**Background**

A builder of bagging lines supplies cement, feed and fertiliser plants, many of which buy by tender. At the end of each line, people still stack bags of 25 to 50 kg. The builder needs a floor-mounted four-axis palletizing robot arm, delivered with a suction gripper. The control cabinet is supplied separately.

**Goals**

- Carry 180 kg at the tool flange, gripper included.
- Reach at least 2,800 mm from the swivel axis to the tool axis.
- With the supplied gripper, set down bags with their tops 300 to 2,200 mm above the floor, anywhere from 1,200 to 2,400 mm from the swivel axis.
- Turn through at least 300°.
- Keep the bags level throughout.
- Stack 1,200 bags an hour, lifted three at a time by the buyer's own grippers, with a 90° swing between conveyor and pallet.
- The supplied gripper lifts one 50 kg bag at 0.5 g.

**Constraints**

- Volume: 150 a year.
- Production cost: at most €32,000 without the cabinet.
- Supply: 380 V three-phase, 15 kW installed; compressed air at 6 bar.
- Installed mass: at most 2,500 kg. Floor plate: within 1,250 mm square.
- Tool interface: ISO 9409-1-125-6-M10.
- The arm must be liftable by a truck with forks of 120 x 50 mm.
- Surroundings: indoors, 5 to 40 °C, abrasive dust, two shifts a day.
- Safety to ISO 10218-1. If the swivel or either arm joint creeps past its limit at jogging speed and its drive then pushes at full torque, it must be held without damage.

## Design

**The far upper corner of the stack**

The hard place is a bag top at 2,200 mm height and 2,400 mm radius. A gantry could serve it, but to cover 2,800 mm on both sides it would span 5,600 mm, and I have 1,250 mm of floor. So it is an arm on a swivel.

I put the shoulder 250 mm ahead of the swivel axis and the tool axis 250 mm ahead of the wrist hinge. Arms of 1,200 and 1,250 mm would already give 2,890 mm of reach with the elbow opened to 155°. At the upper corner, though, they would have to open to 163°, almost straight. I choose 1,315 and 1,400 mm. At the elbow's limit they span 2,650 mm, which makes the reach 3,150 mm.

The flange face lies 160 mm below the wrist hinge and the suction cups 315 mm below the flange. With the lower arm upright and the forearm 21° above level, the cups reach 2,512 mm, but only because the arm stands on a riser that lifts its base by 530 mm. Without it they would stop at 1,982 mm. A taller cast base would do the same with a much larger pattern and mould. A box of laser-cut S235 plate is cheaper at 150 a year, and its four pads are faced in one plane after welding.

**Keeping the bag level**

A driven wrist would need a fifth motor and reducer to hold 1,770 N x 0.25 m = 442 N m. That spends money and part of the 15 kW on holding still. Two parallelograms do it passively. One runs from a post on the turntable to a rocker on the elbow, the other from the rocker to the wrist. Each has 425 mm arms.

The price is six pivots and a dead centre. With the forearm at its highest, the upper link stands only 17.5° from its rocker arm, and the payload pulls it with 442 / (0.425 x sin 17.5°) = 3.5 kN. I end the forearm's range there.

With the lower arm back against its buffer, a straight rear link would pass 121 mm from the elbow's centre, where the arm's head has a radius of 162 mm. So I bow the link by 122 mm, which leaves 13 mm when the shoulder's rear buffer touches.

**Torque, axis by axis**

The elbow motor could sit at the shoulder and work through a push rod. That saves about 85 kg at the elbow, or 85 x 9.81 x 1.315 = 1,100 N m at the shoulder with the arm level. It costs another link and two more pivots. I put the motor on the elbow and let a balancer help the shoulder.

- **Shoulder.** The load is greatest near full reach, an estimated 12,950 N m, but a balancer can take 8,300 of it there. The drive is left with most when the arm is 55° forward, where the load is 11,660 N m. A counterweight at 0.5 m that took 5,520 N m of it would weigh about 1,370 kg, and the mass limit rules that out. A gas spring with a 50 mm rod, charged to 175 bar, pushes 34.4 kN open and 53.5 kN closed. It leaves 6,140 N m. The motor gives 36 N m x 203.5 x 0.85 = 6,230. That is barely enough, and only while the gas is warm: charged at 20 °C, it loses 5% at 5 °C, which leaves 6,420. The arm passes through this position and doesn't rest there, but this stays open until the effective torque over a cycle is worked out. Above 6,230, the spring needs more charge or the motor more torque.
- **Elbow.** About 4,190 N m, of which the payload makes 1,770 x 1.4 = 2,480. The drive gives 29 x 192.75 x 0.85 = 4,750.
- **Swivel.** The reducer limits it to 3,100 N m continuous. With an estimated 3,600 kg m² at full reach, a 90° swing takes 2 x √(1.57 / 0.86) = 2.7 s. Three bags a lift means 9 s a cycle, so two swings leave 3.6 s for lifting and gripping. The reducer's main bearings carry 20.6 kN m of tilting moment against about 16 at rest; what braking adds is to be worked out.
- **Flange.** 7.2 x 81 x 0.85 = 496 N m turns a 180 kg load of 1.2 x 0.6 m (27 kg m²) through 90° in 0.6 s.

Three motors of 4.5 kW and one of 1.5 make 15 kW. Swivel and elbow share one type. All four reducers are bought cycloidal units whose main bearings also serve as the joint's bearings.

A motor in line with the swivel would block the way for cables. Its reducer is therefore hollow, and the motor stands 165 mm aside, driving through 24 and 108 teeth.

**Iron, pins and dust**

The arms, links, rocker, post, wrist, turntable and base are sand-cast ductile iron. Aluminium would be lighter, but at equal section it bends about 2.4 times as far. Welded arms would need many fitted plates to form these hollow shapes. Sand patterns pay at 150 a year; permanent dies of this size would not. The process asks for 1.5° of draft, 3 mm of stock on machined faces and openings for the cores. The lower arm has 22 mm walls, the forearm 12.

Where a motor sits in line with its reducer, both seats are bored in one set-up. Circle-milled seats must be gauged before the casting is unclamped.

Each pivot of the linkage has two shimmed taper roller bearings, closed off by two lip seals, because cement dust would soon cut an open bush. The pins are turned and ground from 42CrMo4. Brackets are 6 mm laser-cut sheet.

Two tunnels through the base, about 180 mm wide and 78 high, take the truck's forks.

**When an axis runs on**

The controller's monitored limits stop an axis from speed. Polyurethane buffers lie 1.5° beyond each limit of the swivel, shoulder and elbow, and two more bound the forearm's angle to level. The shoulder's takes 96 kN on 120 x 55 mm, about 15 MPa.

The worst case for the linkage is the raised forearm pushing on the rocker with the lower arm at the rear end of its range. The rear link then carries 50 kN x 0.21 / (0.425 x sin 18°) = 80 kN. Its bow turns that into bending, and I estimate 205 MPa. EN-GJS-400-15 yields at 250; the iron's grade isn't in the model yet, and must be no weaker. A straight link would hardly notice the load; this is what the clearance costs.

**Hoses, cables and building it**

Two 32 mm sleeves rise through an 88 mm tube on the swivel axis, with 730 mm between their clamps to twist in. One feeds the first two motors. The other goes up the arm, with free loops at elbow and wrist.

The gripper has two aluminium bars with 42 cups of 42 N. A bag at 0.5 g needs 50 x 9.81 x 1.5 = 736 N; with a third of the cups uncovered and shut by their valves, 1,176 N remain. Vacuum crosses the last axis in a free hose loop, which is cheaper than a rotary union.

The swivel is built upside down on the turntable, and the base is screwed on from its underside. This unit is lowered onto the riser. Then come post, shoulder drive, lower arm, forearm and wrist. The rocker goes onto its pin like a wheel's hub, and the links follow. The balancer is pinned in empty and charged afterwards. Pairs of 6 mm gauge holes set the encoders' zeros.

**Held against the brief**

- Payload: met on holding torque at the elbow, 4,190 of 4,750 N m. At the shoulder missed for steady holding at 5 °C, 6,420 against 6,230 N m, which more charge in the spring or a stronger motor would mend, and to be tested when warm: the 1% in hand is less than the error of my estimate.
- Reach: met, 3,150 mm for 2,800.
- Stacking window: met at all four corners, with the forearm between 97° below and 15° above level. At the top there are 160 mm to spare for lifting over.
- Turning range: met, 330° for 300°.
- Level bags: met by geometry; the play in six pivots is to be tested.
- 1,200 bags an hour: to be tested, after timing the lifts against the 3.6 s left. Three 50 kg bags leave 30 kg for the buyer's gripper; he must be asked if that is enough.
- Gripper: met on cup force; grip on porous or dusty sacks is to be tested.
- Supply: met on installed motor power, 15 kW at 380 V; lifting the full load at top speed draws more, about 20 kW, for under a second. The buyer must allow that, or the drives be capped. The ejector is made for 6 bar.
- Mass: met, 2,194 of 2,500 kg with riser and gripper. Floor plate: met, 1,100 of 1,250 mm square.
- Tool flange: met on screw circle, pilot and dowel hole; missed on the outside, 170 mm for the standard's 160 h8, so the rim must be turned down. The hole is open, as in the standard, and reamed to 10 H7; the dowel is pressed into the supplied gripper's disc. In the flange it would stand out, and the buyer's own grippers would need a hole for it. Forks: they fit the tunnels; the arm's balance on them is to be worked out from its centre of mass, and tested.
- Dust and temperature over two shifts: to be tested; the life of reducers and bearings is to be calculated.
- End stops and ISO 10218-1: to be tested, once the stresses in lugs and screws are known. No buffer takes an overrun at full speed; that rests on the monitored limits. I therefore require them safety-rated in the separate cabinet, to performance level d, for speed as well as position, and buy the motors with encoders rated for that. They are set to stop the loaded arm short of its buffers; this costs speed near the ends of each range, and the stopping distances are to be measured.
- Cost: not shown to be within €32,000 until the parts list is priced; served by the passive linkage, sand castings, shared motor type, plate riser and plain hose loop.

design.py (build123d, millimetres) builds the pieces and their assembly, and ends with product, the parts list, where each made piece names the folder of its shop programs. Its other words: bodies: what moves as one, the first standing still; joins: how the copies of a body hold; joints: a tree, each at 0 in the pose drawn; flexible: thin and springy; loops: pins that close a linkage; couples: gears, screws, belts and cables; cables: drawn only; order: each copy with the way it comes from, and how far; show: about six seconds of the product at work; stands: false if it is held, hung or bolted down; mounted: what a wall, door or bench holds; slings: cloth or cord fast to two bodies; yearly: how many are made in a year; spec: the ratings, loads, sizes and flows of such a product; drives: what moves each axis; tools: tool points with their payload; unit: two parts of one bought reducer or screw. Part 1 of 5:

FILE: design.py
"""Four-axis palletizing robot, 180 kg class, on its riser, with a suction gripper.

The arm reaches toward +x. Its pieces are drawn as seen from the linkage side: x along the link, y across it, z toward that side.
A level in the arm is such a z, counted from the plane through the swivel axis and the tool axis.
"""
import math
from collections import defaultdict
from functools import cache
from typing import NamedTuple

from build123d import *


# ---------------------------------------------------------------- axes and links
RISER, BASE_Z = 930, 530
PAD_T, PAD_STOCK = 28, 2  # the pads are faced in one plane after welding
RISER_H = BASE_Z - PAD_T
BASE_TURN = 8
TABLE_Z = BASE_Z + 295  # underside of the turntable
SHOULDER_X, SHOULDER_H = 250, 640
LOWER_ARM, LOWER_ARM_ANGLE = 1315, 125.4
FOREARM, FOREARM_ANGLE = 1400, -9.7
ROCKER_ARM, REAR_ANGLE, FRONT_ANGLE = 425, 153, 38.5
TOOL_X = 250
MOTOR1_REACH, MOTOR1_ANGLE = 165, 118
BALANCER_FOOT, BALANCER_HEAD = (-174, 1000), (18, -162)  # x and height on the turntable; x and y on the lower arm
BALANCER_LEVEL = 210
SWIVEL_RANGE, SHOULDER_RANGE, ELBOW_RANGE = 165, (-9.6, 120.4), (-110, 20)
FOREARM_RANGE = (-110, 21)  # degrees above level
OVERRUN = 1.5  # degrees from the end of a range to its buffer

# ---------------------------------------------------------------- castings and holes in general
DRAFT, STOCK, PRINT = 1.5, 3, 40  # degrees; machining stock; length of a core print
LEAD = 1  # lead-in chamfer of a bore
CAST_BREAK, PLATE_BREAK = 1, 0.5  # chamfer on an open cut edge: round a casting's faced boss or pad, and round a plate
PITCH = {3: 0.5, 4: 0.7, 5: 0.8, 6: 1, 8: 1.25, 10: 1.5, 12: 1.75, 16: 2, 20: 2.5}
CLEARANCE = {3: 3.4, 4: 4.5, 5: 5.5, 6: 6.6, 8: 9, 10: 11, 12: 13.5, 16: 17.5, 20: 22}
HEAD = {3: (5.5, 2.5), 4: (7, 3), 5: (8.5, 4), 6: (10, 5), 8: (13, 6), 10: (16, 8), 12: (18, 10), 16: (24, 14), 20: (30, 17)}  # ISO 4762: head, key
COUNTERBORE = {4: 8, 5: 10, 6: 11, 8: 15, 10: 18, 12: 20, 16: 26}
DRAIN = 9  # drain holes, which also take the fixture's screws
DOWEL_SEAT = 9.97  # reamed under size for a 10 m6 dowel
GAUGE, GAUGE_DEPTH = 6, 8  # a pair of gauge holes lines up across each axis at its zero
SEAL_LEAD = 25  # degrees of the cone that leads a shaft into a lip seal, DIN 3760
G18, G14 = (9.73, 0.907), (13.16, 1.337)  # ISO 228 G1/8 and G1/4: diameter, pitch


class LocatingPin(NamedTuple):
    """A stepped pin, pressed in to its shoulder. Its head is round, or relieved to a diamond with two narrow lands."""
    head: float
    height: float
    shank: float
    length: float
    nose: float
    play: float
    land: float

    @property
    def seat(self):
        """Reamed under size for the m6 shank."""
        return round(self.shank - 0.03, 2)


FOOT_PIN = LocatingPin(20, 26, 16, 24, 6, 0.06, 3)  # the diamond takes up 0.2 of error in the spacing of the holes
CARRIER_PIN = LocatingPin(10, 11, 8, 12, 3, 0.05, 1.5)  # a reducer's carrier is centred by its spigot; the diamond clocks it, and takes up 0.15 along the radius
PIN_NOSE = 15  # degrees


# ---------------------------------------------------------------- end stops
class Buffer(NamedTuple):
    """A block of polyurethane, 95 Shore A, on a steel back. Its face lies on a radius of the axis that it stops, so it is met square-on."""
    radial: float
    axial: float
    height: float
    reach: float  # the radius of its middle
    level: float

    @property
    def size(self):
        return max(self.radial, self.axial), min(self.radial, self.axial)


# Each takes its drive's peak torque, with the weight of arm and 180 kg where that adds to it, at 15 MPa or less
SWIVEL_BUFFER = Buffer(60, 46, 30, 268, -30)  # 29 kN; its level counts from the turntable's underside
SHOULDER_BUFFER = Buffer(55, 120, 20, 245, -16)  # 96 kN
ELBOW_BUFFER = Buffer(95, 55, 20, 226, 29)  # 72 kN, with the elbow folded
TAIL_BUFFER = Buffer(76, 50, 20, 216, 29)  # 49 kN, with the elbow stretched
CREST_BUFFER = Buffer(50, 76, 20, 210, 98)  # 50 kN, with the forearm raised; the same block, turned
WRIST_BUFFER = Buffer(86, 64, 20, 172, 83)  # 71 kN, with the forearm lowered
BUFFER_BACK, BUFFER_SCREW = 4, (6, 16)


# ---------------------------------------------------------------- passive pivots: two taper roller bearings each
class Taper(NamedTuple):
    """A taper roller bearing, ISO 355."""
    number: int
    bore: float
    outside: float
    width: float
    cone: float
    cup: float
    grams: tuple  # cup, cone


# The wrist's hinge and the rocker's hub also bear the forces of the forearm's two stops.
LINK_BEARING, HINGE_BEARING = Taper(30207, 35, 72, 18.25, 17, 15, (106, 214)), Taper(33110, 50, 85, 26, 26, 20, (200, 390))
HUB_INNER, HUB_OUTER = Taper(33112, 60, 100, 30, 30, 23, (310, 610)), Taper(32207, 35, 72, 24.25, 23, 19, (142, 288))
PRESSED, SLIDING = -0.04, 0.02  # N7 for a cup that lies against a shoulder, H7 for one that is set by shims
CUP_SEAT, HINGE_SEAT = LINK_BEARING.outside + PRESSED, 52
HINGE_SEAL, HUB_SEAL = (65, HINGE_BEARING.outside + SLIDING, 8), (80, HUB_INNER.outside + PRESSED, 10)  # each lies in one bore with its cup
CIRCLIP, CIRCLIP_GROOVE, SUPPORT_WASHER = (2.5, 6.4, 9.6), (75, 2.65), (56, 3)  # DIN 472 72 x 2.5: thickness, width, gap; DIN 988 S 56 x 72
SEAL_LAND, SEAL_OD, SEAL_W = 45, 62, 8
PIN_ROOT, ROOT_DEPTH = 60, 65
HOST = (60, 125)  # levels of the post's head and the wrist's eye
EYE = (130, 200)  # levels of the link eyes
EYE_R, EYE_BORE_DEPTH, EYE_SLIDE_DEPTH = 53, 58, 41
CAP_D, CAP_T, CAP_SPIGOT, CAP_PCD = 100, 10, 5, 86
ROOT_PCD, END_PCD, END_PLATE_T, COVER_T = 42, 22, 16, 12
ROCKER_HUB, ROCKER_BOSS, ROCKER_WEB = (188, 320), (205, 330), (225, 305)
ROCKER_SEATS = (44, 31)  # how deep the backs of the hub's inner and outer cup lie
HINGE_EYE, HINGE_LUG, HINGE_R = 55, (60, 115), 58
HINGE_CAP_PCD, HINGE_SPIGOT, HINGE_BOSS = 98, 9, 38
BALANCER_PIN, BALANCER_PIN_HEAD, BALANCER_PIN_L, FORK_BORE, KEEPER_R, KEEPER_T = 25, 36, 145, 176, 42, 6
FORK_GAP, FORK_FACE, EYE_SLEEVE = 60, 295, 44  # the gap is as cast; an eye's sleeve lies between a spot face and the pin's head


class Reducer(NamedTuple):
    """A cycloidal reducer. Its z runs from the face that the case is screwed to toward the output."""
    flange: float
    flange_t: float
    spigot: float
    back: float  # the spigot's length behind the flange
    rear: float  # how far the carrier reaches behind it
    front: float  # where the case ends
    output: float  # the carrier's face
    carrier: float
    pcd: float
    screws: int
    screw: int
    sun: float  # outside diameter of the input gear
    crank_r: float
    rows: tuple  # output screws: thread, circle, how many in each of three groups, degrees between them
    groups: float  # where the first group lies
    ratio: float
    grams: tuple  # case, carrier, a disc, a crank, a main bearing, input gear


class Plug(NamedTuple):
    """A circular plug. Power and signal plugs differ in size, so that they can't be crossed."""
    thread: float
    pitch: float
    d: float
    length: float  # beyond the socket's mouth


class Servo(NamedTuple):
    """An AC servo motor with brake and encoder. Its flange is on z = 0, its shaft points to +z."""
    square: float
    length: float
    spigot: float
    pcd: float
    screw: int
    shaft: float
    shaft_l: float
    key: tuple  # DIN 6885: width, height over the shaft
    grams: int
    plug: Plug


# catalogue diameters, screws and ratios
REDUCER1 = Reducer(440, 25, 340, 16, 6, 56, 70, 290, 410, 24, 12, 136, 108, ((16, 250, 4, 18),), 0, 35.61, (18800, 21900, 3800, 1000, 2200, 4100))
REDUCER2 = Reducer(395, 28, 353, 40, 45, 62, 88, 300, 374, 24, 12, 34, 70, ((12, 240, 8, 11), (16, 190, 3, 19)), -27, 203.5, (20400, 39700, 15600, 2000, 1900, 800))
REDUCER3 = Reducer(325, 25, 284, 36, 45, 44, 70, 240, 304, 24, 12, 30, 58, ((12, 184, 7, 14),), 0, 192.75, (11200, 24300, 7500, 1200, 950, 800))
REDUCER4 = Reducer(190, 15, 160, 20, 25, 34, 38, 130, 175, 16, 8, 20, 31, ((10, 104, 2, 24),), 0, 81, (2520, 3080, 1260, 205, 195, 160))
MOTOR_PLUG, WRIST_PLUG, ENCODER_PLUG = Plug(40, 1.5, 45, 70), Plug(23, 1, 27, 48), Plug(17, 1, 21, 44)
SIGNAL_PLUG, VALVE_PLUG = Plug(40, 1.5, 48, 66), Plug(12, 1, 15, 22)
MOTOR_SPIGOT_L, MOTOR_O_RING, MOTOR_O_RING_STEP = 6, 2, (2.8, 1.6)  # the flange seats on metal; the ring lies in a step round the spigot
SERVO_SHORT = Servo(180, 340, 114.3, 200, 12, 35, 65, (10, 3), 28000, MOTOR_PLUG)
SERVO_LONG = Servo(180, 425, 114.3, 200, 12, 35, 65, (10, 3), 37000, MOTOR_PLUG)
SERVO_WRIST = Servo(110, 225, 95, 130, 8, 19, 45, (6, 2.5), 7500, WRIST_PLUG)
MODULE, PINION_TEETH, GEAR_TEETH = 2.5, 24, 108
MOTOR1_PAD, MOTOR2_PAD, MOTOR3_PAD, MOTOR4_PAD = 135, 138, -150, 8  # each motor's face, in its casting
MOTOR3_TURN = 45
WRIST_SEAT = -88
TUBE_OD, TUBE_ID, TUBE_FLANGE, TUBE_PCD, TUBE_SEAT, TUBE_SEAL = 100, 88, 150, 128, 20, (120, 12)
TUBE_TRACK, TUBE_GRIND = 40, 0.4  # the length that is hardened and ground for the seal, and what the wheel takes off its diameter
TUBE_DRAIN = (0, -61)  # the lowest place of the swivel's grease room
GEAR_BEARING, SLEEVE_BEARING = (140, 175, 18), (120, 150, 16)  # 61828 over the centre gear, 61824 under it

# ---------------------------------------------------------------- base
BASE_FOOT_T, BASE_WALL, BASE_HOLES = 32, 32, (385, 295)
BASE_FLOOR, BASE_OPENING = 40, 340  # a ring of floor ties the four feet together
BASE_FOOT = [(170, 170, 10), (345, 165, 10), (420, 232, 14), (420, 308, 20), (308, 420, 20), (170, 420, 10)]
BASE_SEAT, BASE_PLATE_UNDER, BOX_X, BOX_HALF, BOX_TOP, TUNNEL_Y = 225, 192, -362, 170, 235, 206
RISER_TOP_T, RISER_WALL_T, RISER_FOOT_T, RISER_FOOT = 20, 12, 20, 1100

# ---------------------------------------------------------------- turntable, from its underside
DECK, MOAT, TUB_TOP, PEDESTAL_TOP = 75, 56, 180, 305
GEAR_ROOM, DECK_BOSS = 57, 96
TUBE_SEAL_Z = GEAR_ROOM + GEAR_BEARING[2] + 2
CHEEK_R, CHEEK_T, CHEEK_ROOM = 212, 125, 74
SHROUD, SHROUD_R, SHROUD_PCD = 41, 201, 412  # the rim round the shoulder reducer's flange: its level and its inside
POST_X, POST_SCREW_LEVELS, POST_SCREW_X, POST_FOOT_T = (-116, 62), (43, 139), (-96, -27, 42), 22

# ---------------------------------------------------------------- lower arm: x, front edge, ridge, rear edge, ridge's level
LOWER_ARM_ROWS = [(120, -232, -66, 128, 293), (260, -274, -80, 58, 280), (400, -289, -82, 27, 260), (540, -264, -68, 34, 246), (680, -225, -52, 50, 234),
                  (820, -198, -36, 67, 222), (960, -178, -20, 84, 210), (1100, -161, -8, 99, 197), (1240, -138, 0, 112, 176)]
LOWER_ARM_PARTING, LOWER_ARM_BACK, LOWER_ARM_WALL = 100, 50, 22
HUB_R, HUB, HEAD_R, ARM_HEAD, HEAD_FLOOR, HEAD_BOSS = 188, (66, 135), 162, (48, 185), 115, 185
PLATE_T = 6  # harness plates
ARM_PLATES = {"Fork plate": (FORK_FACE, [(17, -112), (138, -120), (157, -46)]),
              "Knee plate": (268, [(430, -131), (467, -125), (415, -28), (451, -22)]),
              "Head plate": (218, [(981, -56), (981, 18)])}  # level and screws

# ---------------------------------------------------------------- forearm: x, lower edge, upper edge, motor side, linkage side, bevel of the lower edges
FOREARM_ROWS = [(0, -160, 164, -98, -6, 18), (140, -136, 159, -126, -5, 20), (280, -104, 149, -130, -2, 30), (420, -80, 138, -122, 6, 39), (560, -66, 126, -110, 15, 43), (700, -58, 114, -97, 24, 42),
                (840, -54, 102, -85, 32, 35), (980, -52, 90, -73, 40, 26), (1120, -52, 78, -63, 46, 20), (1260, -53, 66, -55, 49, 18), (1400, -51, 51, -50, 49, 18)]
FOREARM_PARTING, FOREARM_WALL, ROOT_R, ROOT_ROOM = -30, 12, 170, 114
FOREARM_WINDOW, FOREARM_STOP = (470, 58), (1224, 40, 124)
STOP_BLOCK, STOP_OVERHANG = (60, 42, 14), 9  # the block caps the pedestal, and guards the end of the wrist's buffer
FOREARM_CLAMPS = [(240, 104, -136), (1170, -14, -68)]  # x, y and level of the harness pads

# ---------------------------------------------------------------- gripper
FLANGE_D, FLANGE_T, TOOL_PCD, TOOL_PILOT = 170, 34, 125, 80  # ISO 9409-1-125-6-M10
FLANGE_RIM, FLANGE_BODY = 12, 176
TOOL_PORT = 60  # the angle at which the distributor hangs under the tool disc
TOOL_DISC_T, TOOL_TUBE, TOOL_TUBE_L, TOOL_FOOT, TOOL_FOOT_T = 8, (50, 4), 181, (90, 150), 12
BAR_L, BAR_W, BAR_H, BAR_END_T, BAR_GAP = 296, 126, 50, 15, 4
CUP_PITCH, CUPS_ALONG, CUPS_ACROSS = 42, 7, 3
HARNESS_D = 32


# ================================================================ places
def polar(start, length, angle):
    return start[0] + length * math.cos(math.radians(angle)), start[1] + length * math.sin(math.radians(angle))


SHOULDER = (SHOULDER_X, BASE_Z + SHOULDER_H)
ELBOW = polar(SHOULDER, LOWER_ARM, LOWER_ARM_ANGLE)
WRIST = polar(ELBOW, FOREARM, FOREARM_ANGLE)
REAR_ARM, FRONT_ARM = polar((0, 0), ROCKER_ARM, REAR_ANGLE), polar((0, 0), ROCKER_ARM, FRONT_ANGLE)
POST_PIN, REAR_PIN = polar(SHOULDER, ROCKER_ARM, REAR_ANGLE), polar(ELBOW, ROCKER_ARM, REAR_ANGLE)
FRONT_PIN, WRIST_PIN = polar(ELBOW, ROCKER_ARM, FRONT_ANGLE), polar(WRIST, ROCKER_ARM, FRONT_ANGLE)
MOTOR1 = polar((0, 0), MOTOR1_REACH, MOTOR1_ANGLE)
CHEEK = (SHOULDER_X, SHOULDER[1] - TABLE_Z)
TABLE_FORK = (BALANCER_FOOT[0], BALANCER_FOOT[1] - TABLE_Z)
POST_FOOT = TABLE_Z + PEDESTAL_TOP - POST_PIN[1]
X, Y, Z = Vector(1, 0, 0), Vector(0, 1, 0), Vector(0, 0, 1)


def seat(at, out):
    """The frame on a face: z points out of it."""
    along = Y if abs(out.X) > 0.9 else X
    return Plane(origin=at, x_dir=along - out * along.dot(out), z_dir=out).location


def toward(angle):
    return X.rotate(Axis.Z, angle)


def in_arm(at, angle=0):
    return Plane.XZ.location * Pos(*at) * Rot(0, 0, angle)


def spot(place, x=0, y=0, z=0):
    return (place * Pos(x, y, z)).position


def way(place, direction=Z):
    return spot(place, *direction) - place.position


def ring(place, d, count, start=0):
    return [spot(place, *polar((0, 0), d / 2, start + 360 * k / count)) for k in range(count)]


def case_screws(unit, place):
    return ring(place, unit.pcd, unit.screws, 180 / unit.screws)


def output_screws(unit, row, place):
    _, d, count, step = row
    return [spot(place, *polar((0, 0), d / 2, unit.groups + group + step * (k - (count - 1) / 2))) for group in (0, 120, 240) for k in range(count)]


def dowel_seat(unit, place):
    """The frame of a carrier's pin: x runs along the radius, z into the carrier."""
    return place * Rot(0, 0, unit.groups + 180) * Pos(unit.rows[0][1] / 2, 0) * FLIP


def dowel_spot(unit, place):
    return dowel_seat(unit, place).position


def root_screws(place):
    return [place.position, *ring(place, ROOT_PCD, 6, 30)]


def end_screws(place):
    return [place.position, *ring(place, END_PCD, 4)]


FLIP = Rot(180, 0, 0)
# the drives, each in the casting that carries it
REDUCER1_SEAT = Rot(0, 0, MOTOR1_ANGLE) * FLIP
MOTOR1_SEAT = Pos(*MOTOR1, MOTOR1_PAD) * Rot(0, 0, 180) * FLIP
REDUCER2_SEAT = in_arm(CHEEK)
MOTOR2_SEAT = REDUCER2_SEAT * Pos(0, 0, -MOTOR2_PAD) * Rot(0, 0, 180)
MOTOR3_SEAT = Pos(0, 0, MOTOR3_PAD) * Rot(0, 0, MOTOR3_TURN + 90)
REDUCER4_SEAT = seat((TOOL_X, WRIST_SEAT, 0), -Y)
MOTOR4_SEAT = seat((TOOL_X, MOTOR4_PAD, 0), -Y) * Rot(0, 0, -90)


# ================================================================ outlines and drafted bodies
def path(arcs, plane):
    """The closed wire through arcs (start, middle, end), joined by straight lines; a sharp corner has no middle."""
    edges, at = [], lambda p: plane.from_local_coords(tuple(p))
    for (start, middle, end), (following, _, _) in zip(arcs, arcs[1:] + arcs[:1]):
        if middle:
            edges.append(Edge.make_three_point_arc(at(start), at(middle), at(end)))
        edges.append(Edge.make_line(at(end), at(following)))
    return Wire(edges)


def outline(corners, plane=Plane.XY):
    """A polygon of corners (x, y, radius)."""
    if sum(a[0] * b[1] - a[1] * b[0] for a, b in zip(corners, corners[1:] + corners[:1])) < 0:
        corners = corners[::-1]
    arcs, points = [], [Vector(c[0], c[1]) for c in corners]
    for k, (here, (_, _, r)) in enumerate(zip(points, corners)):
        a, b = (points[k - 1] - here).normalized(), (points[(k + 1) % len(points)] - here).normalized()
        half = math.acos(a.dot(b)) / 2
        reach = r / math.tan(half)
        arcs.append((here + a * reach, here + (a + b).normalized() * (r / math.sin(half) - r), here + b * reach) if r else (here, None, here))
    return Face(path(arcs, plane))


def belt(circles, plane=Plane.XY):
    """The outline that a belt takes, anticlockwise, round circles (x, y, radius); a negative radius is a hollow."""
    normals = []
    for (x0, y0, r0), (x1, y1, r1) in zip(circles, circles[1:] + circles[:1]):
        normals.append(math.degrees(math.atan2(y1 - y0, x1 - x0) - math.acos((r0 - r1) / math.hypot(x1 - x0, y1 - y0))))
    arcs = []
    for k, (x, y, r) in enumerate(circles):
        turn = (normals[k] - normals[k - 1]) % 360 if r > 0 else -((normals[k - 1] - normals[k]) % 360)
        arcs.append(tuple(Vector(*polar((x, y), r, normals[k - 1] + turn * part)) for part in (0, 0.5, 1)))
    return Face(path(arcs, plane))


def oblong(x, y, length, width, r, angle=0):
    return Pos(x, y) * Rot(0, 0, angle) * outline([(-length / 2, -width / 2, r), (length / 2, -width / 2, r), (length / 2, width / 2, r), (-length / 2, width / 2, r)])


def slab(face, start, end, edge=0, draft=DRAFT):
    """The face, carried from level start to level end with draft, and rounded there."""
    up = Z * abs(end - start)
    body = Solid.extrude_taper(face, up, draft) if draft else Solid.extrude(face, up)
    if edge:
        body = body.fillet(edge, body.faces().sort_by(Axis.Z)[-1].edges())
    return Pos(0, 0, start) * (body if end > start else body.mirror(Plane.XY))


def parted(face, low, parting, high, edge=0, draft=DRAFT):
    return [slab(face, parting, low, edge, draft), slab(face, parting, high, edge, draft)]


def revolved(profile, place=Location()):
    """A round body from corners (radius, z) or (radius, z, rounding)."""
    return place * Solid.revolve(outline([(*p, 0)[:3] for p in profile], Plane.XZ), 360, Axis.Z)


def rod(d, start, end, place=Location()):
    return place * Solid.make_cylinder(d / 2, abs(end - start), Plane.XY.offset(min(start, end)))


def boss(at, r, low, parting, high, edge=2, draft=DRAFT):
    """A round boss of radius r at the parting, with draft to either end."""
    lean = lambda z: (r - abs(z - parting) * math.tan(math.radians(draft)), z, edge if z != parting else 0)
    return revolved([(0, low), *[lean(z) for z in sorted({low, parting, high})], (0, high)], Pos(*at))


def narrowed(width, rise):
    """What the draft leaves of a width, so far from the parting."""
    return width - 2 * abs(rise) * math.tan(math.radians(DRAFT))


def flank(buffer, angle, side, root, padded=True, beyond=4):
    """The side of a lug that grows from level root and looks anticlockwise (side 1) or clockwise: its inner and its outer corner at that level.
    The face of its buffer, or its own if it is bare, lies on the radius at that angle."""
    out = side * (abs(root - buffer.level) * math.sin(math.radians(DRAFT)) - buffer.height * padded) / math.cos(math.radians(DRAFT))
    return [(*polar(polar((0, 0), buffer.reach + r, angle), out, angle + 90), 6) for r in (-buffer.radial / 2 - 3, buffer.radial / 2 + beyond)]


def buffer_seat(buffer, angle, side, root):
    """Where the buffer's back lies on such a flank. The lug that meets it grows from the other side, so the two drafts are parallel."""
    lean = Rot(side * (math.copysign(DRAFT, buffer.level - root) - 90), 0, 0)
    return Rot(0, 0, angle) * Pos(buffer.reach, 0, buffer.level) * lean * Pos(0, 0, -buffer.height) * Rot(0, 0, 90 * (buffer.axial > buffer.radial))


def buffer_screws(buffer):
    return [(side * buffer.size[0] / 4, 0) for side in (-1, 1)]


def inset(corners, wall):
    """An anticlockwise polygon, moved in by a wall."""
    points, moved = [Vector(c[0], c[1]) for c in corners], []
    for k, here in enumerate(points):
        a, b = Z.cross(here - points[k - 1]).normalized(), Z.cross(points[(k + 1) % len(points)] - here).normalized()
        p = here + (a + b) * (wall / (1 + a.dot(b)))
        moved.append((p.X, p.Y, corners[k][2] and max(corners[k][2] - wall, 5)))
    return moved


def lofted(sections):
    """A smooth body along x through sections (x, corners in y and z)."""
    return Solid.make_loft([outline(corners, Plane.YZ.offset(x)).outer_wire() for x, corners in sections])


def between(x0, x1):
    return Solid.make_box(x1 - x0, 2000, 2000, Plane((x0, -1000, -1000)))


# ================================================================ machined features
class Cut(NamedTuple):
    """A machined feature, at each of its spots. The tool comes from the side that out points to."""
    kind: str  # face, edge, bore, hole, counterbore, tap or ream
    name: str
    spots: list
    out: Vector
    d: object  # a diameter; for a face also (length, width, angle); for an edge also its corners
    depth: float  # of a face: how much is cleared above it
    more: float = 0  # face: the opening left in its middle; bore: its size before; tap: its pitch; edge: its side


def face(name, spots, out, d, opening=0, clear=STOCK + 1):
    return Cut("face", name, [Vector(p) for p in spots], out, d, clear, opening)


def broken_edge(name, spots, out, d, size=CAST_BREAK, side=1):
    """A chamfer round the outside of a face (side 1), or round an opening in it."""
    return Cut("edge", name, [Vector(p) for p in spots], out, d, size, side)


def bore(name, spots, out, d, depth, before=None):
    return Cut("bore", name, [Vector(p) for p in spots], out, d, depth, d - 2 * STOCK if before is None else before)


def hole(name, spots, out, d, depth):
    return Cut("hole", name, [Vector(p) for p in spots], out, d, depth)


def counterbore(name, spots, out, d, depth):
    return Cut("counterbore", name, [Vector(p) for p in spots], out, d, depth)


def tap(name, spots, out, d, depth, pitch=0):
    return Cut("tap", name, [Vector(p) for p in spots], out, d, depth, pitch or PITCH[d])


def ream(name, spots, out, d, depth):
    return Cut("ream", name, [Vector(p) for p in spots], out, d, depth)


def sunk(name, spots, out, thread, sink, through):
    """A clearance hole with a counterbore for a socket screw."""
    return [hole(name, spots, out, CLEARANCE[thread], through + 1), counterbore(name, spots, out, COUNTERBORE[thread], sink)]


def drilled(cut):
    """The drill for a hole, a thread or a reamed hole: its diameter and the depth of its full diameter."""
    if cut.kind == "tap":
        return round(cut.d - cut.more + 0.001, 1), cut.depth + 3 * cut.more
    return (round(cut.d - (0.5 if cut.d > 13 else 0.2), 1), cut.depth + 0.5) if cut.kind == "ream" else (cut.d, cut.depth)


def tool_shape(cut):
    if cut.kind == "face" and isinstance(cut.d, tuple):
        return slab(oblong(0, 0, *cut.d[:2], 9, cut.d[2]), 0, cut.depth, draft=0)
    if cut.kind == "edge" and isinstance(cut.d, list):
        grown, low = lambda by: Face(outline(cut.d).outer_wire().offset_2d(by)), -cut.depth - 0.5
        return slab(grown(1), low, 0.5, draft=0) - slab(grown(0.5), low, 0.5, draft=45) if cut.more > 0 else slab(grown(-low), 0.5, low, draft=45)
    r = cut.d / 2
    if cut.kind == "edge":
        return revolved([(r - cut.depth - 0.5, 0.5), (r + 0.5, -cut.depth - 0.5), (r + 0.5, 0.5)])
    if cut.kind == "face":
        return revolved([(cut.more / 2, 0), (r, 0), (r, cut.depth), (cut.more / 2, cut.depth)])
    if cut.kind == "bore":
        return revolved([(0, 0.5), (r + LEAD + 0.5, 0.5), (r, -LEAD), (r, -cut.depth), (0, -cut.depth)])
    if cut.kind == "counterbore":
        return rod(cut.d, 0.5, -cut.depth)
    d, depth = drilled(cut)
    steps = [(r, -cut.depth), (d / 2, -cut.depth)] if cut.kind != "hole" else []
    return revolved([(0, 0.5), (r, 0.5), *steps, (d / 2, -depth), (0, -depth - 0.3 * d)])


def machine(cuts):
    """Takes the features off the piece that is being built. Counterbores, threads and reamed holes don't meet others of their kind, so each of these kinds goes in one pass."""
    for kind in ("face", "edge", "bore", "counterbore", "hole", "tap", "ream"):
        passes = [[seat(p, cut.out) * shape for shape in [tool_shape(cut)] for p in cut.spots] for cut in cuts if cut.kind == kind]
        if kind in ("counterbore", "tap", "ream"):
            passes = [sum(passes, [])]
        for tools in passes:
            if tools:
                add(tools, mode=Mode.SUBTRACT, clean=False)


def motor_cuts(servo, place, pad, wall=0):
    """With a wall given, the spigot's seat is bored through it from the reducer's side, in one set-up with the reducer's seat."""
    out, (width, depth) = -way(place), MOTOR_O_RING_STEP
    core = servo.spigot - 2 * STOCK - 2 if wall else 56
    spigot = bore("motor spigot", [spot(place, z=wall)], -out, servo.spigot, wall) if wall else bore("motor spigot", [spot(place, z=depth)], out, servo.spigot, MOTOR_SPIGOT_L, core)
    return [face("motor pad", [place.position], out, pad, 0 if isinstance(pad, tuple) else core), face("motor O-ring", [spot(place, z=depth)], out, servo.spigot + 2 * width, core), spigot,
            tap("motor screws", ring(place, servo.pcd, 4, 45), out, servo.screw, 1.75 * servo.screw)]


def pad_edge(place, size, r, rise, angle=0):
    """The edge of a square motor pad, which has that size and corner radius at its root."""
    corners = [(*polar((0, 0), narrowed(size, rise) / math.sqrt(2), angle + 45 + 90 * k), narrowed(2 * r, rise) / 2) for k in range(4)]
    return broken_edge("motor pad", [place.position], -way(place), corners)


def buffer_cuts(buffer, seats):
    return [tap("buffer screws", [spot(place, *p) for p in buffer_screws(buffer)], way(place), BUFFER_SCREW[0], BUFFER_SCREW[1] - BUFFER_BACK + 2) for place in seats]


def gauge_hole(at, out, depth=GAUGE_DEPTH):
    return ream("zero gauge", [at], out, GAUGE, depth)


def reducer_cuts(unit, place, land):
    out = way(place)
    return [face("reducer face", [place.position], out, land, unit.spigot - 2 * STOCK - 2), bore("reducer spigot", [place.position], out, unit.spigot, unit.back + 2),
            tap("reducer screws", case_screws(unit, place), out, unit.screw, 1.75 * unit.screw)]


def eye_cuts(at, out):
    """A link eye, whose cap lies on the side that out points to."""
    back, front = (Vector(*at, z) for z in (EYE if out.Z > 0 else EYE[::-1]))
    return [face("eye", [front], out, 2 * EYE_R + 6, 50), face("eye", [back], -out, 2 * EYE_R + 6, 50), bore("bearing seat", [front], out, CUP_SEAT, EYE_BORE_DEPTH, SEAL_OD - 2 * STOCK),
            *[broken_edge("eye", [p], side, narrowed(2 * EYE_R, p.Z - LINK_PARTING)) for p, side in ((front, out), (back, -out))],
            bore("sliding seat", [front], out, LINK_BEARING.outside + SLIDING, EYE_SLIDE_DEPTH, CUP_SEAT),
            bore("seal seat", [back], -out, SEAL_OD, EYE[1] - EYE[0] - EYE_BORE_DEPTH + 1), tap("cap screws", ring(seat(front, out), CAP_PCD, 6, 30), out, 6, 15)]


def host_cuts(at):
    """The through seat of a link pin, with the screws of its cover."""
    back, front = (Vector(*at, z) for z in HOST)
    return [face("pin boss", [front], Z, 2 * EYE_R + 22, 48), face("pin boss", [back], -Z, CAP_D + 4, 48), bore("pin seat", [front], Z, PIN_ROOT, ROOT_DEPTH + 1),
            tap("cover screws", ring(seat(back, -Z), CAP_PCD, 6, 30), -Z, 6, 17)]


KEEPER_SCREWS, KEEPER_PIN_SCREWS = [(0, -33), (0, 33), (30, 0)], [(0, -11), (0, 11)]
FORK_SEAT = BALANCER_LEVEL - EYE_SLEEVE / 2


def fork_pad(place):
    """Stands on the inner cheek, and is spot-faced through the bore of the outer one."""
    return rod(BALANCER_PIN_HEAD - 2, BALANCER_LEVEL - FORK_GAP / 2 - 1 - FORK_FACE, FORK_SEAT + 2 - FORK_FACE, place)


def fork_cuts(place):
    at, out = [place.position], way(place)
    return [bore("balancer pin head", at, out, BALANCER_PIN_HEAD, FORK_FACE - BALANCER_LEVEL - FORK_GAP / 2 + 1, 0), counterbore("balancer seat", at, out, BALANCER_PIN_HEAD - 1, FORK_FACE - FORK_SEAT),
            ream("balancer pin", at, out, BALANCER_PIN, FORK_BORE), tap("keeper screws", [spot(place, *p) for p in KEEPER_SCREWS], out, 5, 13)]


# ================================================================ base
def corners4(points):
    return [(sx * x, sy * y) for sx in (1, -1) for sy in (1, -1) for x, y in points]


STUDS = corners4([BASE_HOLES, BASE_HOLES[::-1]])
BASE_DOWELS = corners4([(sum(BASE_HOLES) / 2,) * 2])
BASE_DRAINS = ring(Pos(0, 0, BASE_SEAT + 5), 326, 8, 22.5)
BASE_CARRIER = Pos(0, 0, BASE_SEAT) * FLIP
PANEL = Plane(origin=(BOX_X, 0, 132), x_dir=-Y, z_dir=-X).location
PANEL_SIZE, PANEL_T = (310, 180), 6
PANEL_SCREWS = [(x, y) for x in (-143, 0, 143) for y in (-79, 79)]
BASE_STOP = Pos(-SWIVEL_BUFFER.reach, 0, BOX_TOP + 3) * Rot(0, 0, 90)
SWIVEL_STOP, SWIVEL_STOP_FOOT, SWIVEL_STOP_HEAD, SWIVEL_STOP_SCREWS = (120, 60, 70), 20, 28, [(-42, 0), (42, 0)]  # its foot is let into the base
SWIVEL_SEATS = [seat(out * SWIVEL_STOP_HEAD / 2 + Z * (TABLE_Z - BASE_Z + SWIVEL_BUFFER.level - BASE_STOP.position.Z + SWIVEL_STOP_FOOT), out) for out in (X, -X)]
ROOF_HOLES, BONDING_STUD, BONDING_SCREW = [(0, side * 305, 208.5) for side in (1, -1)], (-356, -256), (-307, -294)  # the last two take the cell's earth straps
POINTER_ANGLE, POINTER_GAUGE, LUG_DROP = -107, -48, -54


def hump(wall, side):
    """The housing of a fork-lift tunnel, with its flat outer face and sloping roof."""
    low = inset([(-352, 160, 8), (352, 160, 8), (222, 417, 8), (-222, 417, 8)], wall * 1.15)
    high = inset([(-190, 160, 8), (190, 160, 8), (73, 405, 8), (-73, 405, 8)], wall * 1.15)
    body = Solid.make_loft([outline(low, Plane.XY.offset(20)).outer_wire(), outline(high, Plane.XY.offset(230)).outer_wire()], ruled=True)
    return Rot(0, 0, 90 - 90 * side) * body.cut(Pos(0, 200, 219 - wall) * Rot(-6, 0, 0) * Solid.make_box(900, 600, 100, Plane((-450, -200, 0))))


@cache
def base_body():
    with BuildPart() as body:
        add(revolved([(0, 0), (386, 0), (385, 26, 4), (368, 26, 8), (243, 214, 14), (221, 221, 4), (220, 253, 3), (184, 253, 3), (183, BASE_SEAT + 5, 4), (0, BASE_SEAT + 5)]))
        for sx, sy in corners4([(1, 1)]):
            foot = outline([(sx * x, sy * y, r) for x, y, r in BASE_FOOT])
            add(slab(foot, -STOCK, BASE_FOOT_T, 3))
        add(slab(oblong(0, 0, 400, 836, 10), 0, 24, 2))
        add([hump(0, side) for side in (1, -1)])
        add(slab(oblong(-290, 0, 156, 2 * BOX_HALF + 8, 8), 0, BOX_TOP, 4, 1))
        add(BASE_STOP * slab(oblong(0, 0, SWIVEL_STOP[0] + 24, SWIVEL_STOP[1] + 20, 12), -8, STOCK, 1))
    return body.part.solid()


@cache
def base_cores():
    with BuildPart() as room:
        add(revolved([(0, 20), (330, 20), (216, BASE_PLATE_UNDER, 14), (0, BASE_PLATE_UNDER)]))
        add([hump(BASE_WALL, side) for side in (1, -1)])
        add([slab(oblong(x, 0, length, width, r), 20, top, 4, 1) for x, length, width, r, top in ((-300, 80, 290, 8, BOX_TOP - 28), (-262, 140, 284, 45, 178))])  # the connector box
        split(bisect_by=Plane.XY.offset(BASE_FLOOR))
        add(rod(BASE_OPENING, -PRINT, BASE_FLOOR))
        wall = oblong(0, 130, 700, 200, 5) - oblong(0, 152, 130, 100, 24)  # each tunnel's inner wall props the top plate, and has a hand hole
        add([Plane.XZ.location * slab(wall, side * (TUNNEL_Y - BASE_WALL), side * TUNNEL_Y, draft=0) for side in (1, -1)], mode=Mode.SUBTRACT)
        add(BASE_STOP * slab(oblong(0, -16, SWIVEL_STOP[0] + 40, SWIVEL_STOP[1] + 68, 14), 0, -56, 8), mode=Mode.SUBTRACT)  # the roof is thick under the stop
        add(rod(TUBE_ID + 4, 150, 253 + PRINT))
        add([PANEL * slab(oblong(0, 0, 262, 134, 12), -30, 5, draft=0), PANEL * slab(oblong(0, 14, 2 * BOX_HALF + 30, 220, 10), 0, PRINT, draft=0)])  # the panel's opening and its flat seat
        add([Plane.YZ.location * slab(outline([(s * TUNNEL_Y, 102, 14), (s * 388, 96, 14), (s * 386, 176, 14), (s * TUNNEL_Y, 180, 14)]), -400, 400, draft=0) for s in (1, -1)])  # fork-lift tunnels
    return [room.part.solid()]


def base_cuts():
    under = Pos(0, 0, BASE_PLATE_UNDER) * FLIP
    screws = output_screws(REDUCER1, REDUCER1.rows[0], under)
    return [hole("drains", BASE_DRAINS, Z, DRAIN, 42),
            face("feet", [(x, y, 0) for x, y in corners4([(296, 296)])], -Z, (272, 272, 0)),
            bore("carrier seat", [(0, 0, BASE_SEAT + 5)], Z, REDUCER1.carrier, 5, TUBE_ID),
            bore("tube seat", [(0, 0, BASE_SEAT)], Z, TUBE_FLANGE, TUBE_SEAT, TUBE_ID),
            face("stop pad", [BASE_STOP.position], Z, (SWIVEL_STOP[0] + 32, SWIVEL_STOP[1] + 28, 90)),
            face("stop pocket", [spot(BASE_STOP, z=-SWIVEL_STOP_FOOT)], Z, (*SWIVEL_STOP[:2], 90), clear=SWIVEL_STOP_FOOT + 1),
            hole("grease drain", [(*TUBE_DRAIN, BASE_SEAT + 5)], Z, 22, 40),
            hole("service holes", ring(Pos(0, 0, 253), REDUCER1.pcd, 2, 90), Z, 22, 64),  # the swivel brings each of its case screws over one
            gauge_hole(toward(POINTER_ANGLE) * 220.5 + Z * (TABLE_Z - BASE_Z + POINTER_GAUGE), toward(POINTER_ANGLE)),
            hole("studs", [(x, y, BASE_FOOT_T) for x, y in STUDS], Z, CLEARANCE[20], BASE_FOOT_T + 1),
            face("nut seats", [(x, y, BASE_FOOT_T - 2) for x, y in STUDS], Z, 42),
            ream("foot dowels", [(x, y, BASE_FOOT_T) for x, y in BASE_DOWELS], Z, FOOT_PIN.head, BASE_FOOT_T + 1),
            *sunk("carrier screws", screws, -Z, 16, 3, BASE_SEAT - BASE_PLATE_UNDER),
            ream("carrier dowel", [dowel_spot(REDUCER1, BASE_CARRIER)], Z, CARRIER_PIN.seat, 16),
            *sunk("tube screws", ring(under, TUBE_PCD, 4, 45), -Z, 6, 2, BASE_SEAT - TUBE_SEAT - BASE_PLATE_UNDER),
            tap("stop screws", [spot(BASE_STOP, *p, -SWIVEL_STOP_FOOT) for p in SWIVEL_STOP_SCREWS], Z, 12, 25),
            tap("panel screws", [spot(PANEL, *p) for p in PANEL_SCREWS], -X, 6, 13),
            tap("roof holes", ROOF_HOLES, Z, 10, 12), tap("bonding", [(*p, BASE_FOOT_T) for p in (BONDING_STUD, BONDING_SCREW)], Z, 8, 19)]


def make_base():
    with BuildPart() as base:
        add(base_body())
        add(base_cores(), mode=Mode.SUBTRACT)
        machine(base_cuts())
    return base.part


# ================================================================ turntable
TABLE_FORK_SEAT = in_arm(TABLE_FORK) * Pos(0, 0, FORK_FACE)
TABLE_DRAINS = [Vector(*polar((0, 0), 231, a), MOAT) for a in (-75, -20, 45, 160)]
CHEEK_PORTS = [spot(REDUCER2_SEAT, 0, y, 20 - CHEEK_T) for y in (145, -145)]
DECK_PORTS = [(20, -122, DECK + 3), (42, 122, DECK)]  # grease in, air out
TUB_PAD = seat((-192, -23, 254), Y)
EDGE_PLATE, CORNER_PLATE = seat((-47, -262, 44), -Y), seat((-176, -FORK_FACE, 22), -Y)
EDGE_SCREWS, PAD_SCREWS = [(0, -12), (0, 18)], [(-14, 0), (14, 0)]
POST_SCREWS = [(x, level) for x in POST_SCREW_X for level in POST_SCREW_LEVELS]
BOWL = [((222, 52, 46), (358, 60, 56)), ((95, 108, 140), (118, 112, 142)), ((-82, 130, 150), (-82, 130, 153)), ((-186, 60, 68), (-186, 60, 70))]  # circles at its foot and rim
BOWL_BACK, BOWL_WALL, PEDESTAL = 277, 22, (POST_PIN[0] + sum(POST_X) / 2, -91)
CHEEK_PAD, CHEEK_PAD_ROOT = (192, 24), CHEEK_T - 25  # the shoulder motor's pad: size and corner radius, and where it starts
RIB_T, REAR_RIB_X, REAR_RIB = 32, 87, [(14, 36, 8), (238, 36, 8), (238, 140, 8), (170, 140, 60), (100, 236, 8), (14, 236, 8)]  # its corners: y, height, radius
FORK_CHEEK = [(-216, 4, 6), (-128, 4, 6), (-128, 216, 34), (-216, 216, 12)]
SHROUD_SCREWS = ring(Location(), SHROUD_PCD, 4, 15)
SHOULDER_ZERO, SHOULDER_GAUGE = 20, (240, -42)  # degrees above level of the arm at its gauge; that hole's radius and angle on the arm
HORNS, HORN_LEVELS = ((-16, 1), (139, -1)), (-77, 44)  # the shoulder's front and rear stop: degrees above level, and the way that each looks; as wide as the buffers


def swivel_lug():
    """A wedge, whose sides lie flat on the buffers at the two ends of the swivel, and take their size from these."""
    turn, face_y = Rot(0, 0, SWIVEL_RANGE + OVERRUN - 180), SWIVEL_STOP_HEAD / 2 + SWIVEL_BUFFER.height
    side = [spot(turn, SWIVEL_BUFFER.reach + end * (SWIVEL_BUFFER.radial / 2 + 1), face_y) for end in (-1, 1)]
    return outline([(p.X, p.Y, 3) for p in side] + [(p.X, -p.Y, 3) for p in side[::-1]])


def prow():
    """The rim sweeps forward and up into the front horn."""
    section = lambda z, nose: belt([(0, -20, 222), (nose, -6, 52)], Plane.XY.offset(z)).outer_wire()
    return Solid.make_loft([section(1, 212), section(DECK + 3, 282)], ruled=True) & between(100, 400) & slab(oblong(200, -150, 600, 316, 5), 0, 200, draft=0) - rod(2 * 246, -10, 200)


def bowl(wall, start, end):
    """The bowl on the motor side, which sweeps up into the cheek."""
    section = lambda z: belt([tuple(Vector(foot) + (Vector(rim) - Vector(foot)) * z / TUB_TOP - Z * wall) for foot, rim in BOWL], Plane.XY.offset(z)).outer_wire()
    return Solid.make_loft([section(start), section(end)], ruled=True)

@cache
def turntable_casting():
    side = Plane.XZ.location
    with BuildPart() as table:
        add(parted(belt([(0, 0, 256), (-188, -40, 70), (-185, -225, 30)]), -STOCK, 12, DECK + 3, 4))
        add(revolved([(172, MOAT, 8), (242, MOAT, 6), (244, 90), (160, 90)]) & Solid.make_box(400, 300, 200, Plane((-110, -325, 0))), mode=Mode.SUBTRACT)
        add(slab(oblong(12, -250, 44, 50, 6), 58, 100, draft=0), mode=Mode.SUBTRACT)  # the notch in the rim
        dome = rod(336, 0, DECK)  # over the swivel's gears
        add(prow())
        add([bowl(0, 2, TUB_TOP), slab(belt([(x, y, r + 5) for (x, y, r), _ in BOWL]), 1, 12, 7)])  # with a bead along its foot
        add([bowl(BOWL_WALL, MOAT, TUB_TOP + 1) - dome, slab(oblong(-64, 10, 308, 100, 30), TUB_TOP + 10, DECK, 10, 1)], mode=Mode.SUBTRACT)
        add(MOTOR1_SEAT * slab(oblong(0, 0, 192, 192, 12), 4, -60, draft=0), mode=Mode.SUBTRACT)  # room for the motor's flange
        add(Plane.YZ.location * slab(oblong(20, 170, 76, 130, 30), -300, -200, draft=0), mode=Mode.SUBTRACT)  # the harness leaves here
        # cheek, with the two horns that stop the shoulder
        add(revolved([(0, STOCK), (CHEEK_R - 2, STOCK, 2), (CHEEK_R, -60), (CHEEK_R - 2, -CHEEK_T, 12), (192, -CHEEK_T, 4), (178, 20 - CHEEK_T, 14), (0, 20 - CHEEK_T)], REDUCER2_SEAT))
        add(side * slab(outline([(70, 36, 5), (262, 36, 5), (428, 232, 20), (250, 150, 0), (70, 240, 5)]), -2, -46, 3))
        # ribs under the cheek; the rear one holds it down, and runs out past the swivel's screws into the bowl's wall
        add([slab(oblong(CHEEK[0] - 10, 62, RIB_T, 96, 6), 36, 140, draft=0), *[Plane.YZ.location * half for half in parted(outline(REAR_RIB), REAR_RIB_X - RIB_T / 2, REAR_RIB_X, REAR_RIB_X + RIB_T / 2, 6, 0)]])
        add([side * slab(oblong(*CHEEK, CHEEK_PAD[0], *CHEEK_PAD), -CHEEK_PAD_ROOT, -MOTOR2_PAD - STOCK, 2), side * slab(oblong(*CHEEK, 254, 254, 55), 22 - CHEEK_T, 3 - MOTOR2_PAD, draft=45)])  # the motor's pad and its blend
        drum = rod(2 * SHROUD_R + 2, STOCK - 1, 200, REDUCER2_SEAT)  # room for the reducer's flange
        front, rear = (flank(SHOULDER_BUFFER._replace(radial=75, reach=236), *horn, HORN_LEVELS[0], False) for horn in HORNS)
        horns = [[*front, (136, -214, 200), (32, -325, 30), (-35, -333, 6), (-35, -280, 6), (120, -120, 6)], [*rear, (-214, 170, 6), (-204, 40, 6)]]
        add([REDUCER2_SEAT * slab(outline(corners), *HORN_LEVELS, 2) - drum for corners in horns])
        add(side * slab(belt([(282, 88, 18), (336, 144, 15)]), HORN_LEVELS[0] - 1, -10, 6, 1), mode=Mode.SUBTRACT)  # the front one is cored from inside the bowl
        add(revolved([(SHROUD_R, -5), (CHEEK_R - 1, -5), (CHEEK_R - 1, SHROUD + STOCK - 1), (SHROUD_R, SHROUD + STOCK - 1)], REDUCER2_SEAT))
        add(slab(swivel_lug(), 60, LUG_DROP, 2, 0))
        add(Rot(0, 0, POINTER_ANGLE) * slab(oblong(230, 0, 10, 34, 4), 5, LUG_DROP, 2, 1))  # pointer
        add(boss((0, 0), GEAR_BEARING[1] / 2 + 8, DECK - 5, DECK - 5, DECK_BOSS, 8))
        # pedestal of the post, the wall that ties it to the cheek, and the balancer's fork
        add(slab(oblong(*PEDESTAL, 188, 130, 10), 30, PEDESTAL_TOP + STOCK, 2, 1))
        wall = slab(outline([(-80, -66, 4), (-80, -94, 4), (40, -94, 14), (128, 10, 4), (98, 18, 4), (27, -66, 8)]), 36, 235, 4, 0.5)
        add(wall - rod(2 * CHEEK_R + 8, SHROUD - 4, 200, REDUCER2_SEAT) - drum - side * slab(oblong(-4, 116, 84, 70, 16), 40, 120, draft=0))
        cheek = outline(FORK_CHEEK)
        add([side * slab(cheek, 140, BALANCER_LEVEL - FORK_GAP / 2, 3, 0), side * slab(cheek, BALANCER_LEVEL + FORK_GAP / 2, FORK_FACE + STOCK, 3, 0)])
        add([fork_pad(TABLE_FORK_SEAT), TUB_PAD * slab(oblong(0, 0, 56, 60, 6), -14, 0, 1, 0)])
        add(side * slab(outline([(-221, 6, 6), (-131, 6, 6), (-131, 110, 10), (-221, 110, 10)]), 150, FORK_FACE - 6, 3, 0))
        add(EDGE_PLATE * slab(oblong(0, 0, 36, 60, 6), -26, STOCK, 1, 0))
        add(MOTOR1_SEAT * slab(oblong(0, 0, 180, 180, 30), MOTOR1_PAD - MOAT + 6, -STOCK, 2, 0))
        # two flats to lie on while it is milled
        add([slab(oblong(CHEEK[0], 0, 200, 400, 5), CHEEK[1] + CHEEK_R - 4, 600, draft=0), side * slab(oblong(0, 100, 600, 300, 5), -BOWL_BACK, -300, draft=0)], mode=Mode.SUBTRACT)
        # gear rooms
        bearing = [(GEAR_BEARING[1] / 2 - STOCK, GEAR_ROOM), (GEAR_BEARING[1] / 2 - STOCK, TUBE_SEAL_Z - 5), (53, TUBE_SEAL_Z - 5), (53, DECK_BOSS + 10), (0, DECK_BOSS + 10)]
        add(revolved([(0, -60), (REDUCER1.spigot / 2 - STOCK, -60), (REDUCER1.spigot / 2 - STOCK, 22, 3), (164, 28, 3), (146, 30, 4), (146, GEAR_ROOM, 8), *bearing]), mode=Mode.SUBTRACT)
        add(boss(MOTOR1, 38, 21, 21, MOTOR1_PAD + 20, 4, 0), mode=Mode.SUBTRACT)
        add(boss(MOTOR1, 72, 47, 47, 107, 8, 0), mode=Mode.SUBTRACT)
        room, spigot = REDUCER2.spigot / 2 - STOCK, SERVO_LONG.spigot / 2 - STOCK
        add(revolved([(0, 20), (room, 20), (room, -CHEEK_ROOM, 16), (spigot, -CHEEK_ROOM), (spigot, -MOTOR2_PAD - 20), (0, -MOTOR2_PAD - 20)], REDUCER2_SEAT), mode=Mode.SUBTRACT)
        add(slab(oblong(*PEDESTAL, 124, 58, 14), MOAT, PEDESTAL_TOP + 20, draft=0) - dome, mode=Mode.SUBTRACT)
        add(slab(oblong(-176, -221, 54, 94, 14), -20, 90, 8, 0), mode=Mode.SUBTRACT)  # the fork's root is hollow
    return table.part.solid()


def turntable_cuts():
    gauge = REDUCER2_SEAT * Rot(0, 0, SHOULDER_ZERO) * Pos(*polar((0, 0), *SHOULDER_GAUGE))
    return [hole("drains", TABLE_DRAINS, Z, DRAIN, MOAT + STOCK + 2), tap("grease ports", CHEEK_PORTS, Y, 10, 30, 1), tap("deck ports", DECK_PORTS, Z, 10, 26, 1),
            face("underside", [(0, 0, 0)], -Z, 448, REDUCER1.spigot - 8), *reducer_cuts(REDUCER1, REDUCER1_SEAT, 0)[1:],
            face("bearing relief", [(0, 0, TUBE_SEAL_Z)], -Z, GEAR_BEARING[1] - 12, 100, clear=6), bore("gear bearing", [(0, 0, GEAR_ROOM)], -Z, *GEAR_BEARING[1:]),
            bore("tube seal", [(0, 0, TUBE_SEAL_Z)], -Z, TUBE_SEAL[0], TUBE_SEAL[1] + 1, 106),
            face("shroud", [spot(REDUCER2_SEAT, z=SHROUD)], -Y, 2 * CHEEK_R + 2, 2 * SHROUD_R - 4), tap("cover screws", [spot(REDUCER2_SEAT, p.X, p.Y, SHROUD) for p in SHROUD_SCREWS], -Y, 4, 10),
            gauge_hole(toward(POINTER_ANGLE) * 234.5 + Z * POINTER_GAUGE, toward(POINTER_ANGLE), 12),
            gauge_hole(spot(gauge, z=HORN_LEVELS[1]), -Y, 30), hole("way to the zero gauge", [spot(gauge, z=HORN_LEVELS[0])], Y, 12, 94), tap("tub plate screws", [spot(TUB_PAD, *p) for p in PAD_SCREWS], Y, 6, 12),
            *motor_cuts(SERVO_SHORT, MOTOR1_SEAT, (186, 186, 0)), *reducer_cuts(REDUCER2, REDUCER2_SEAT, 2 * SHROUD_R - 2), *motor_cuts(SERVO_LONG, MOTOR2_SEAT, 256, MOTOR2_PAD - CHEEK_ROOM),
            face("post pad", [(*PEDESTAL, PEDESTAL_TOP)], Z, (196, 138, 0)), tap("post screws", [(POST_PIN[0] + x, -level, PEDESTAL_TOP) for x, level in POST_SCREWS], Z, 10, 22),
            ream("post dowels", [(POST_PIN[0] + x, -POST_SCREW_LEVELS[0], PEDESTAL_TOP) for x in (-62, 8)], Z, DOWEL_SEAT, 16),
            face("fork", [(-172, -FORK_FACE, 110)], -Y, (100, 224, 0)), *fork_cuts(TABLE_FORK_SEAT),
            broken_edge("fork", [(0, -FORK_FACE, 0)], -Y, FORK_CHEEK), pad_edge(MOTOR2_SEAT, *CHEEK_PAD, MOTOR2_PAD - CHEEK_PAD_ROOT),
            face("plate pad", [EDGE_PLATE.position], -Y, (46, 70, 0)),
            tap("plate screws", [spot(EDGE_PLATE, *p) for p in EDGE_SCREWS] + [spot(CORNER_PLATE, *p) for p in PAD_SCREWS], -Y, 6, 12)]


def make_turntable():
    with BuildPart() as table:
        add(turntable_casting())
        machine(turntable_cuts())
    return table.part


# ================================================================ post
POST_PARTING = 91


@cache
def post_body():
    foot = POST_FOOT + POST_FOOT_T
    with BuildPart() as body:
        add(parted(outline([(POST_X[0] + 8, foot - 8, 6), (POST_X[1] - 2, foot - 8, 6), (POST_X[1] - 2, 60, 58), (-54, 60, 52), (-56, -48, 6), (-72, -58, 8)]), HOST[0] + 1, POST_PARTING, HOST[1] - 3, 4))
        add(boss((0, 0), 56, HOST[0] - STOCK, POST_PARTING, HOST[1] + STOCK))
        add(parted(oblong(sum(POST_X) / 2, (POST_FOOT + foot) / 2, POST_X[1] - POST_X[0] + 4, POST_FOOT_T + 2 * STOCK, 4), 29, POST_PARTING, 153, 2, 1))
        for pocket in ([(-30, -84, 13), (-62, foot + 28, 13), (-30, foot + 28, 13)], [(10, -84, 13), (10, foot + 28, 13), (28, foot + 28, 13), (26, -84, 13)]):  # with a rib between them
            add(slab(belt(pocket), HOST[0] - 5, POST_PARTING - 2, 6, 4), mode=Mode.SUBTRACT)
    return body.part.solid()


def post_cores():
    return [rod(PIN_ROOT - 2 * STOCK, HOST[0] - PRINT, HOST[1] + PRINT)]


def post_cuts():
    middle, ledge = sum(POST_X) / 2, POST_FOOT + POST_FOOT_T + 12
    return [face("foot", [(middle, POST_FOOT, POST_PARTING)], -Y, (196, 140, 0)), *host_cuts((0, 0)),
            *[face("screw ledge", [(middle, ledge, level)], out, (210, 24, 0), clear=30) for level, out in ((HOST[1], Z), (HOST[0] - STOCK, -Z))],
            hole("foot screws", [(x, POST_FOOT, level) for x, level in POST_SCREWS], -Y, CLEARANCE[10], POST_FOOT_T + 1),
            ream("dowels", [(x, POST_FOOT, POST_SCREW_LEVELS[0]) for x in (-62, 8)], -Y, 10, 12)]


def make_post():
    with BuildPart() as post:
        add(post_body())
        add(post_cores(), mode=Mode.SUBTRACT)
        machine(post_cuts())
    return post.part


# ================================================================ lower arm
ARM_FORK_SEAT = Pos(*BALANCER_HEAD, FORK_FACE) * Rot(0, 0, -90)
HUB_VENT, LUG_ROOT = (-30, 0, HUB[1]), 64
# Two lugs on the arm's back carry a buffer on either side: which one, where its face lies, and the way that it looks. They take their size from the buffers
SHOULDER_STOPS = [(SHOULDER_BUFFER, horn - LOWER_ARM_ANGLE + end + side * OVERRUN, -side) for (horn, side), end in zip(HORNS, SHOULDER_RANGE[::-1])]
ROOT_STOPS = [(ELBOW_BUFFER, -16, -1), (TAIL_BUFFER, 174, 1)]  # the forearm's two faces that meet the elbow's buffers
ELBOW_STOPS = [(buffer, lug + FOREARM_ANGLE - LOWER_ARM_ANGLE - end + side * OVERRUN, -side) for (buffer, lug, side), end in zip(ROOT_STOPS, ELBOW_RANGE[::-1])]
SHOULDER_SEATS = [buffer_seat(*stop, LUG_ROOT) for stop in SHOULDER_STOPS]
FOLDED_SEAT, STRETCHED_SEAT = (Pos(LOWER_ARM, 0) * buffer_seat(*stop, LUG_ROOT) for stop in ELBOW_STOPS)
LUG_BACKINGS = [(240, -38, 88, 150), (1110, 30, 94, 170)]  # the wall is thick under the lugs: x, y, its level inside and its length
ARM_ROOM = (196, 1204)  # where the hollow begins, and where it ends on either side of the head
FORK_OPENING = [(38, -98, 10), (70, -124, 12), (120, -96, 20), (142, -20, 40), (140, 66, 16), (64, 44, 14), (68, -30, 30)]
BACK_PAD = Pos(332, -116, LOWER_ARM_BACK - 4) * Rot(0, 0, -75)
ARM_VENTS = [(*ARM_PLATES[name][1][k], ARM_PLATES[name][0]) for name, k in (("Knee plate", 0), ("Knee plate", 2), ("Head plate", 0), ("Head plate", 1))]


def lower_arm_section(front, ridge, rear, top, back=LOWER_ARM_BACK):
    lean, mid = math.tan(math.radians(DRAFT)), LOWER_ARM_PARTING
    return [(front, mid, 0), (front + 1, back + 24, 12), (front + 72, back, 40), (rear - 2, back, 8), (rear, mid, 0), (rear - (top - 48 - mid) * lean, top - 48, 12), (ridge + 46, top, 24),
            (ridge - 46, top, 80), (front + 46, top - 13, 40), (front + (top - 36 - mid) * lean, top - 36, 12)]


def arm_lug(stops, beyond=4):
    (one, other), buffer = (flank(*stop, LUG_ROOT, beyond=beyond) for stop in stops), stops[0][0]
    return slab(outline(one + other[::-1]), LUG_ROOT, buffer.level - buffer.axial / 2, 1)
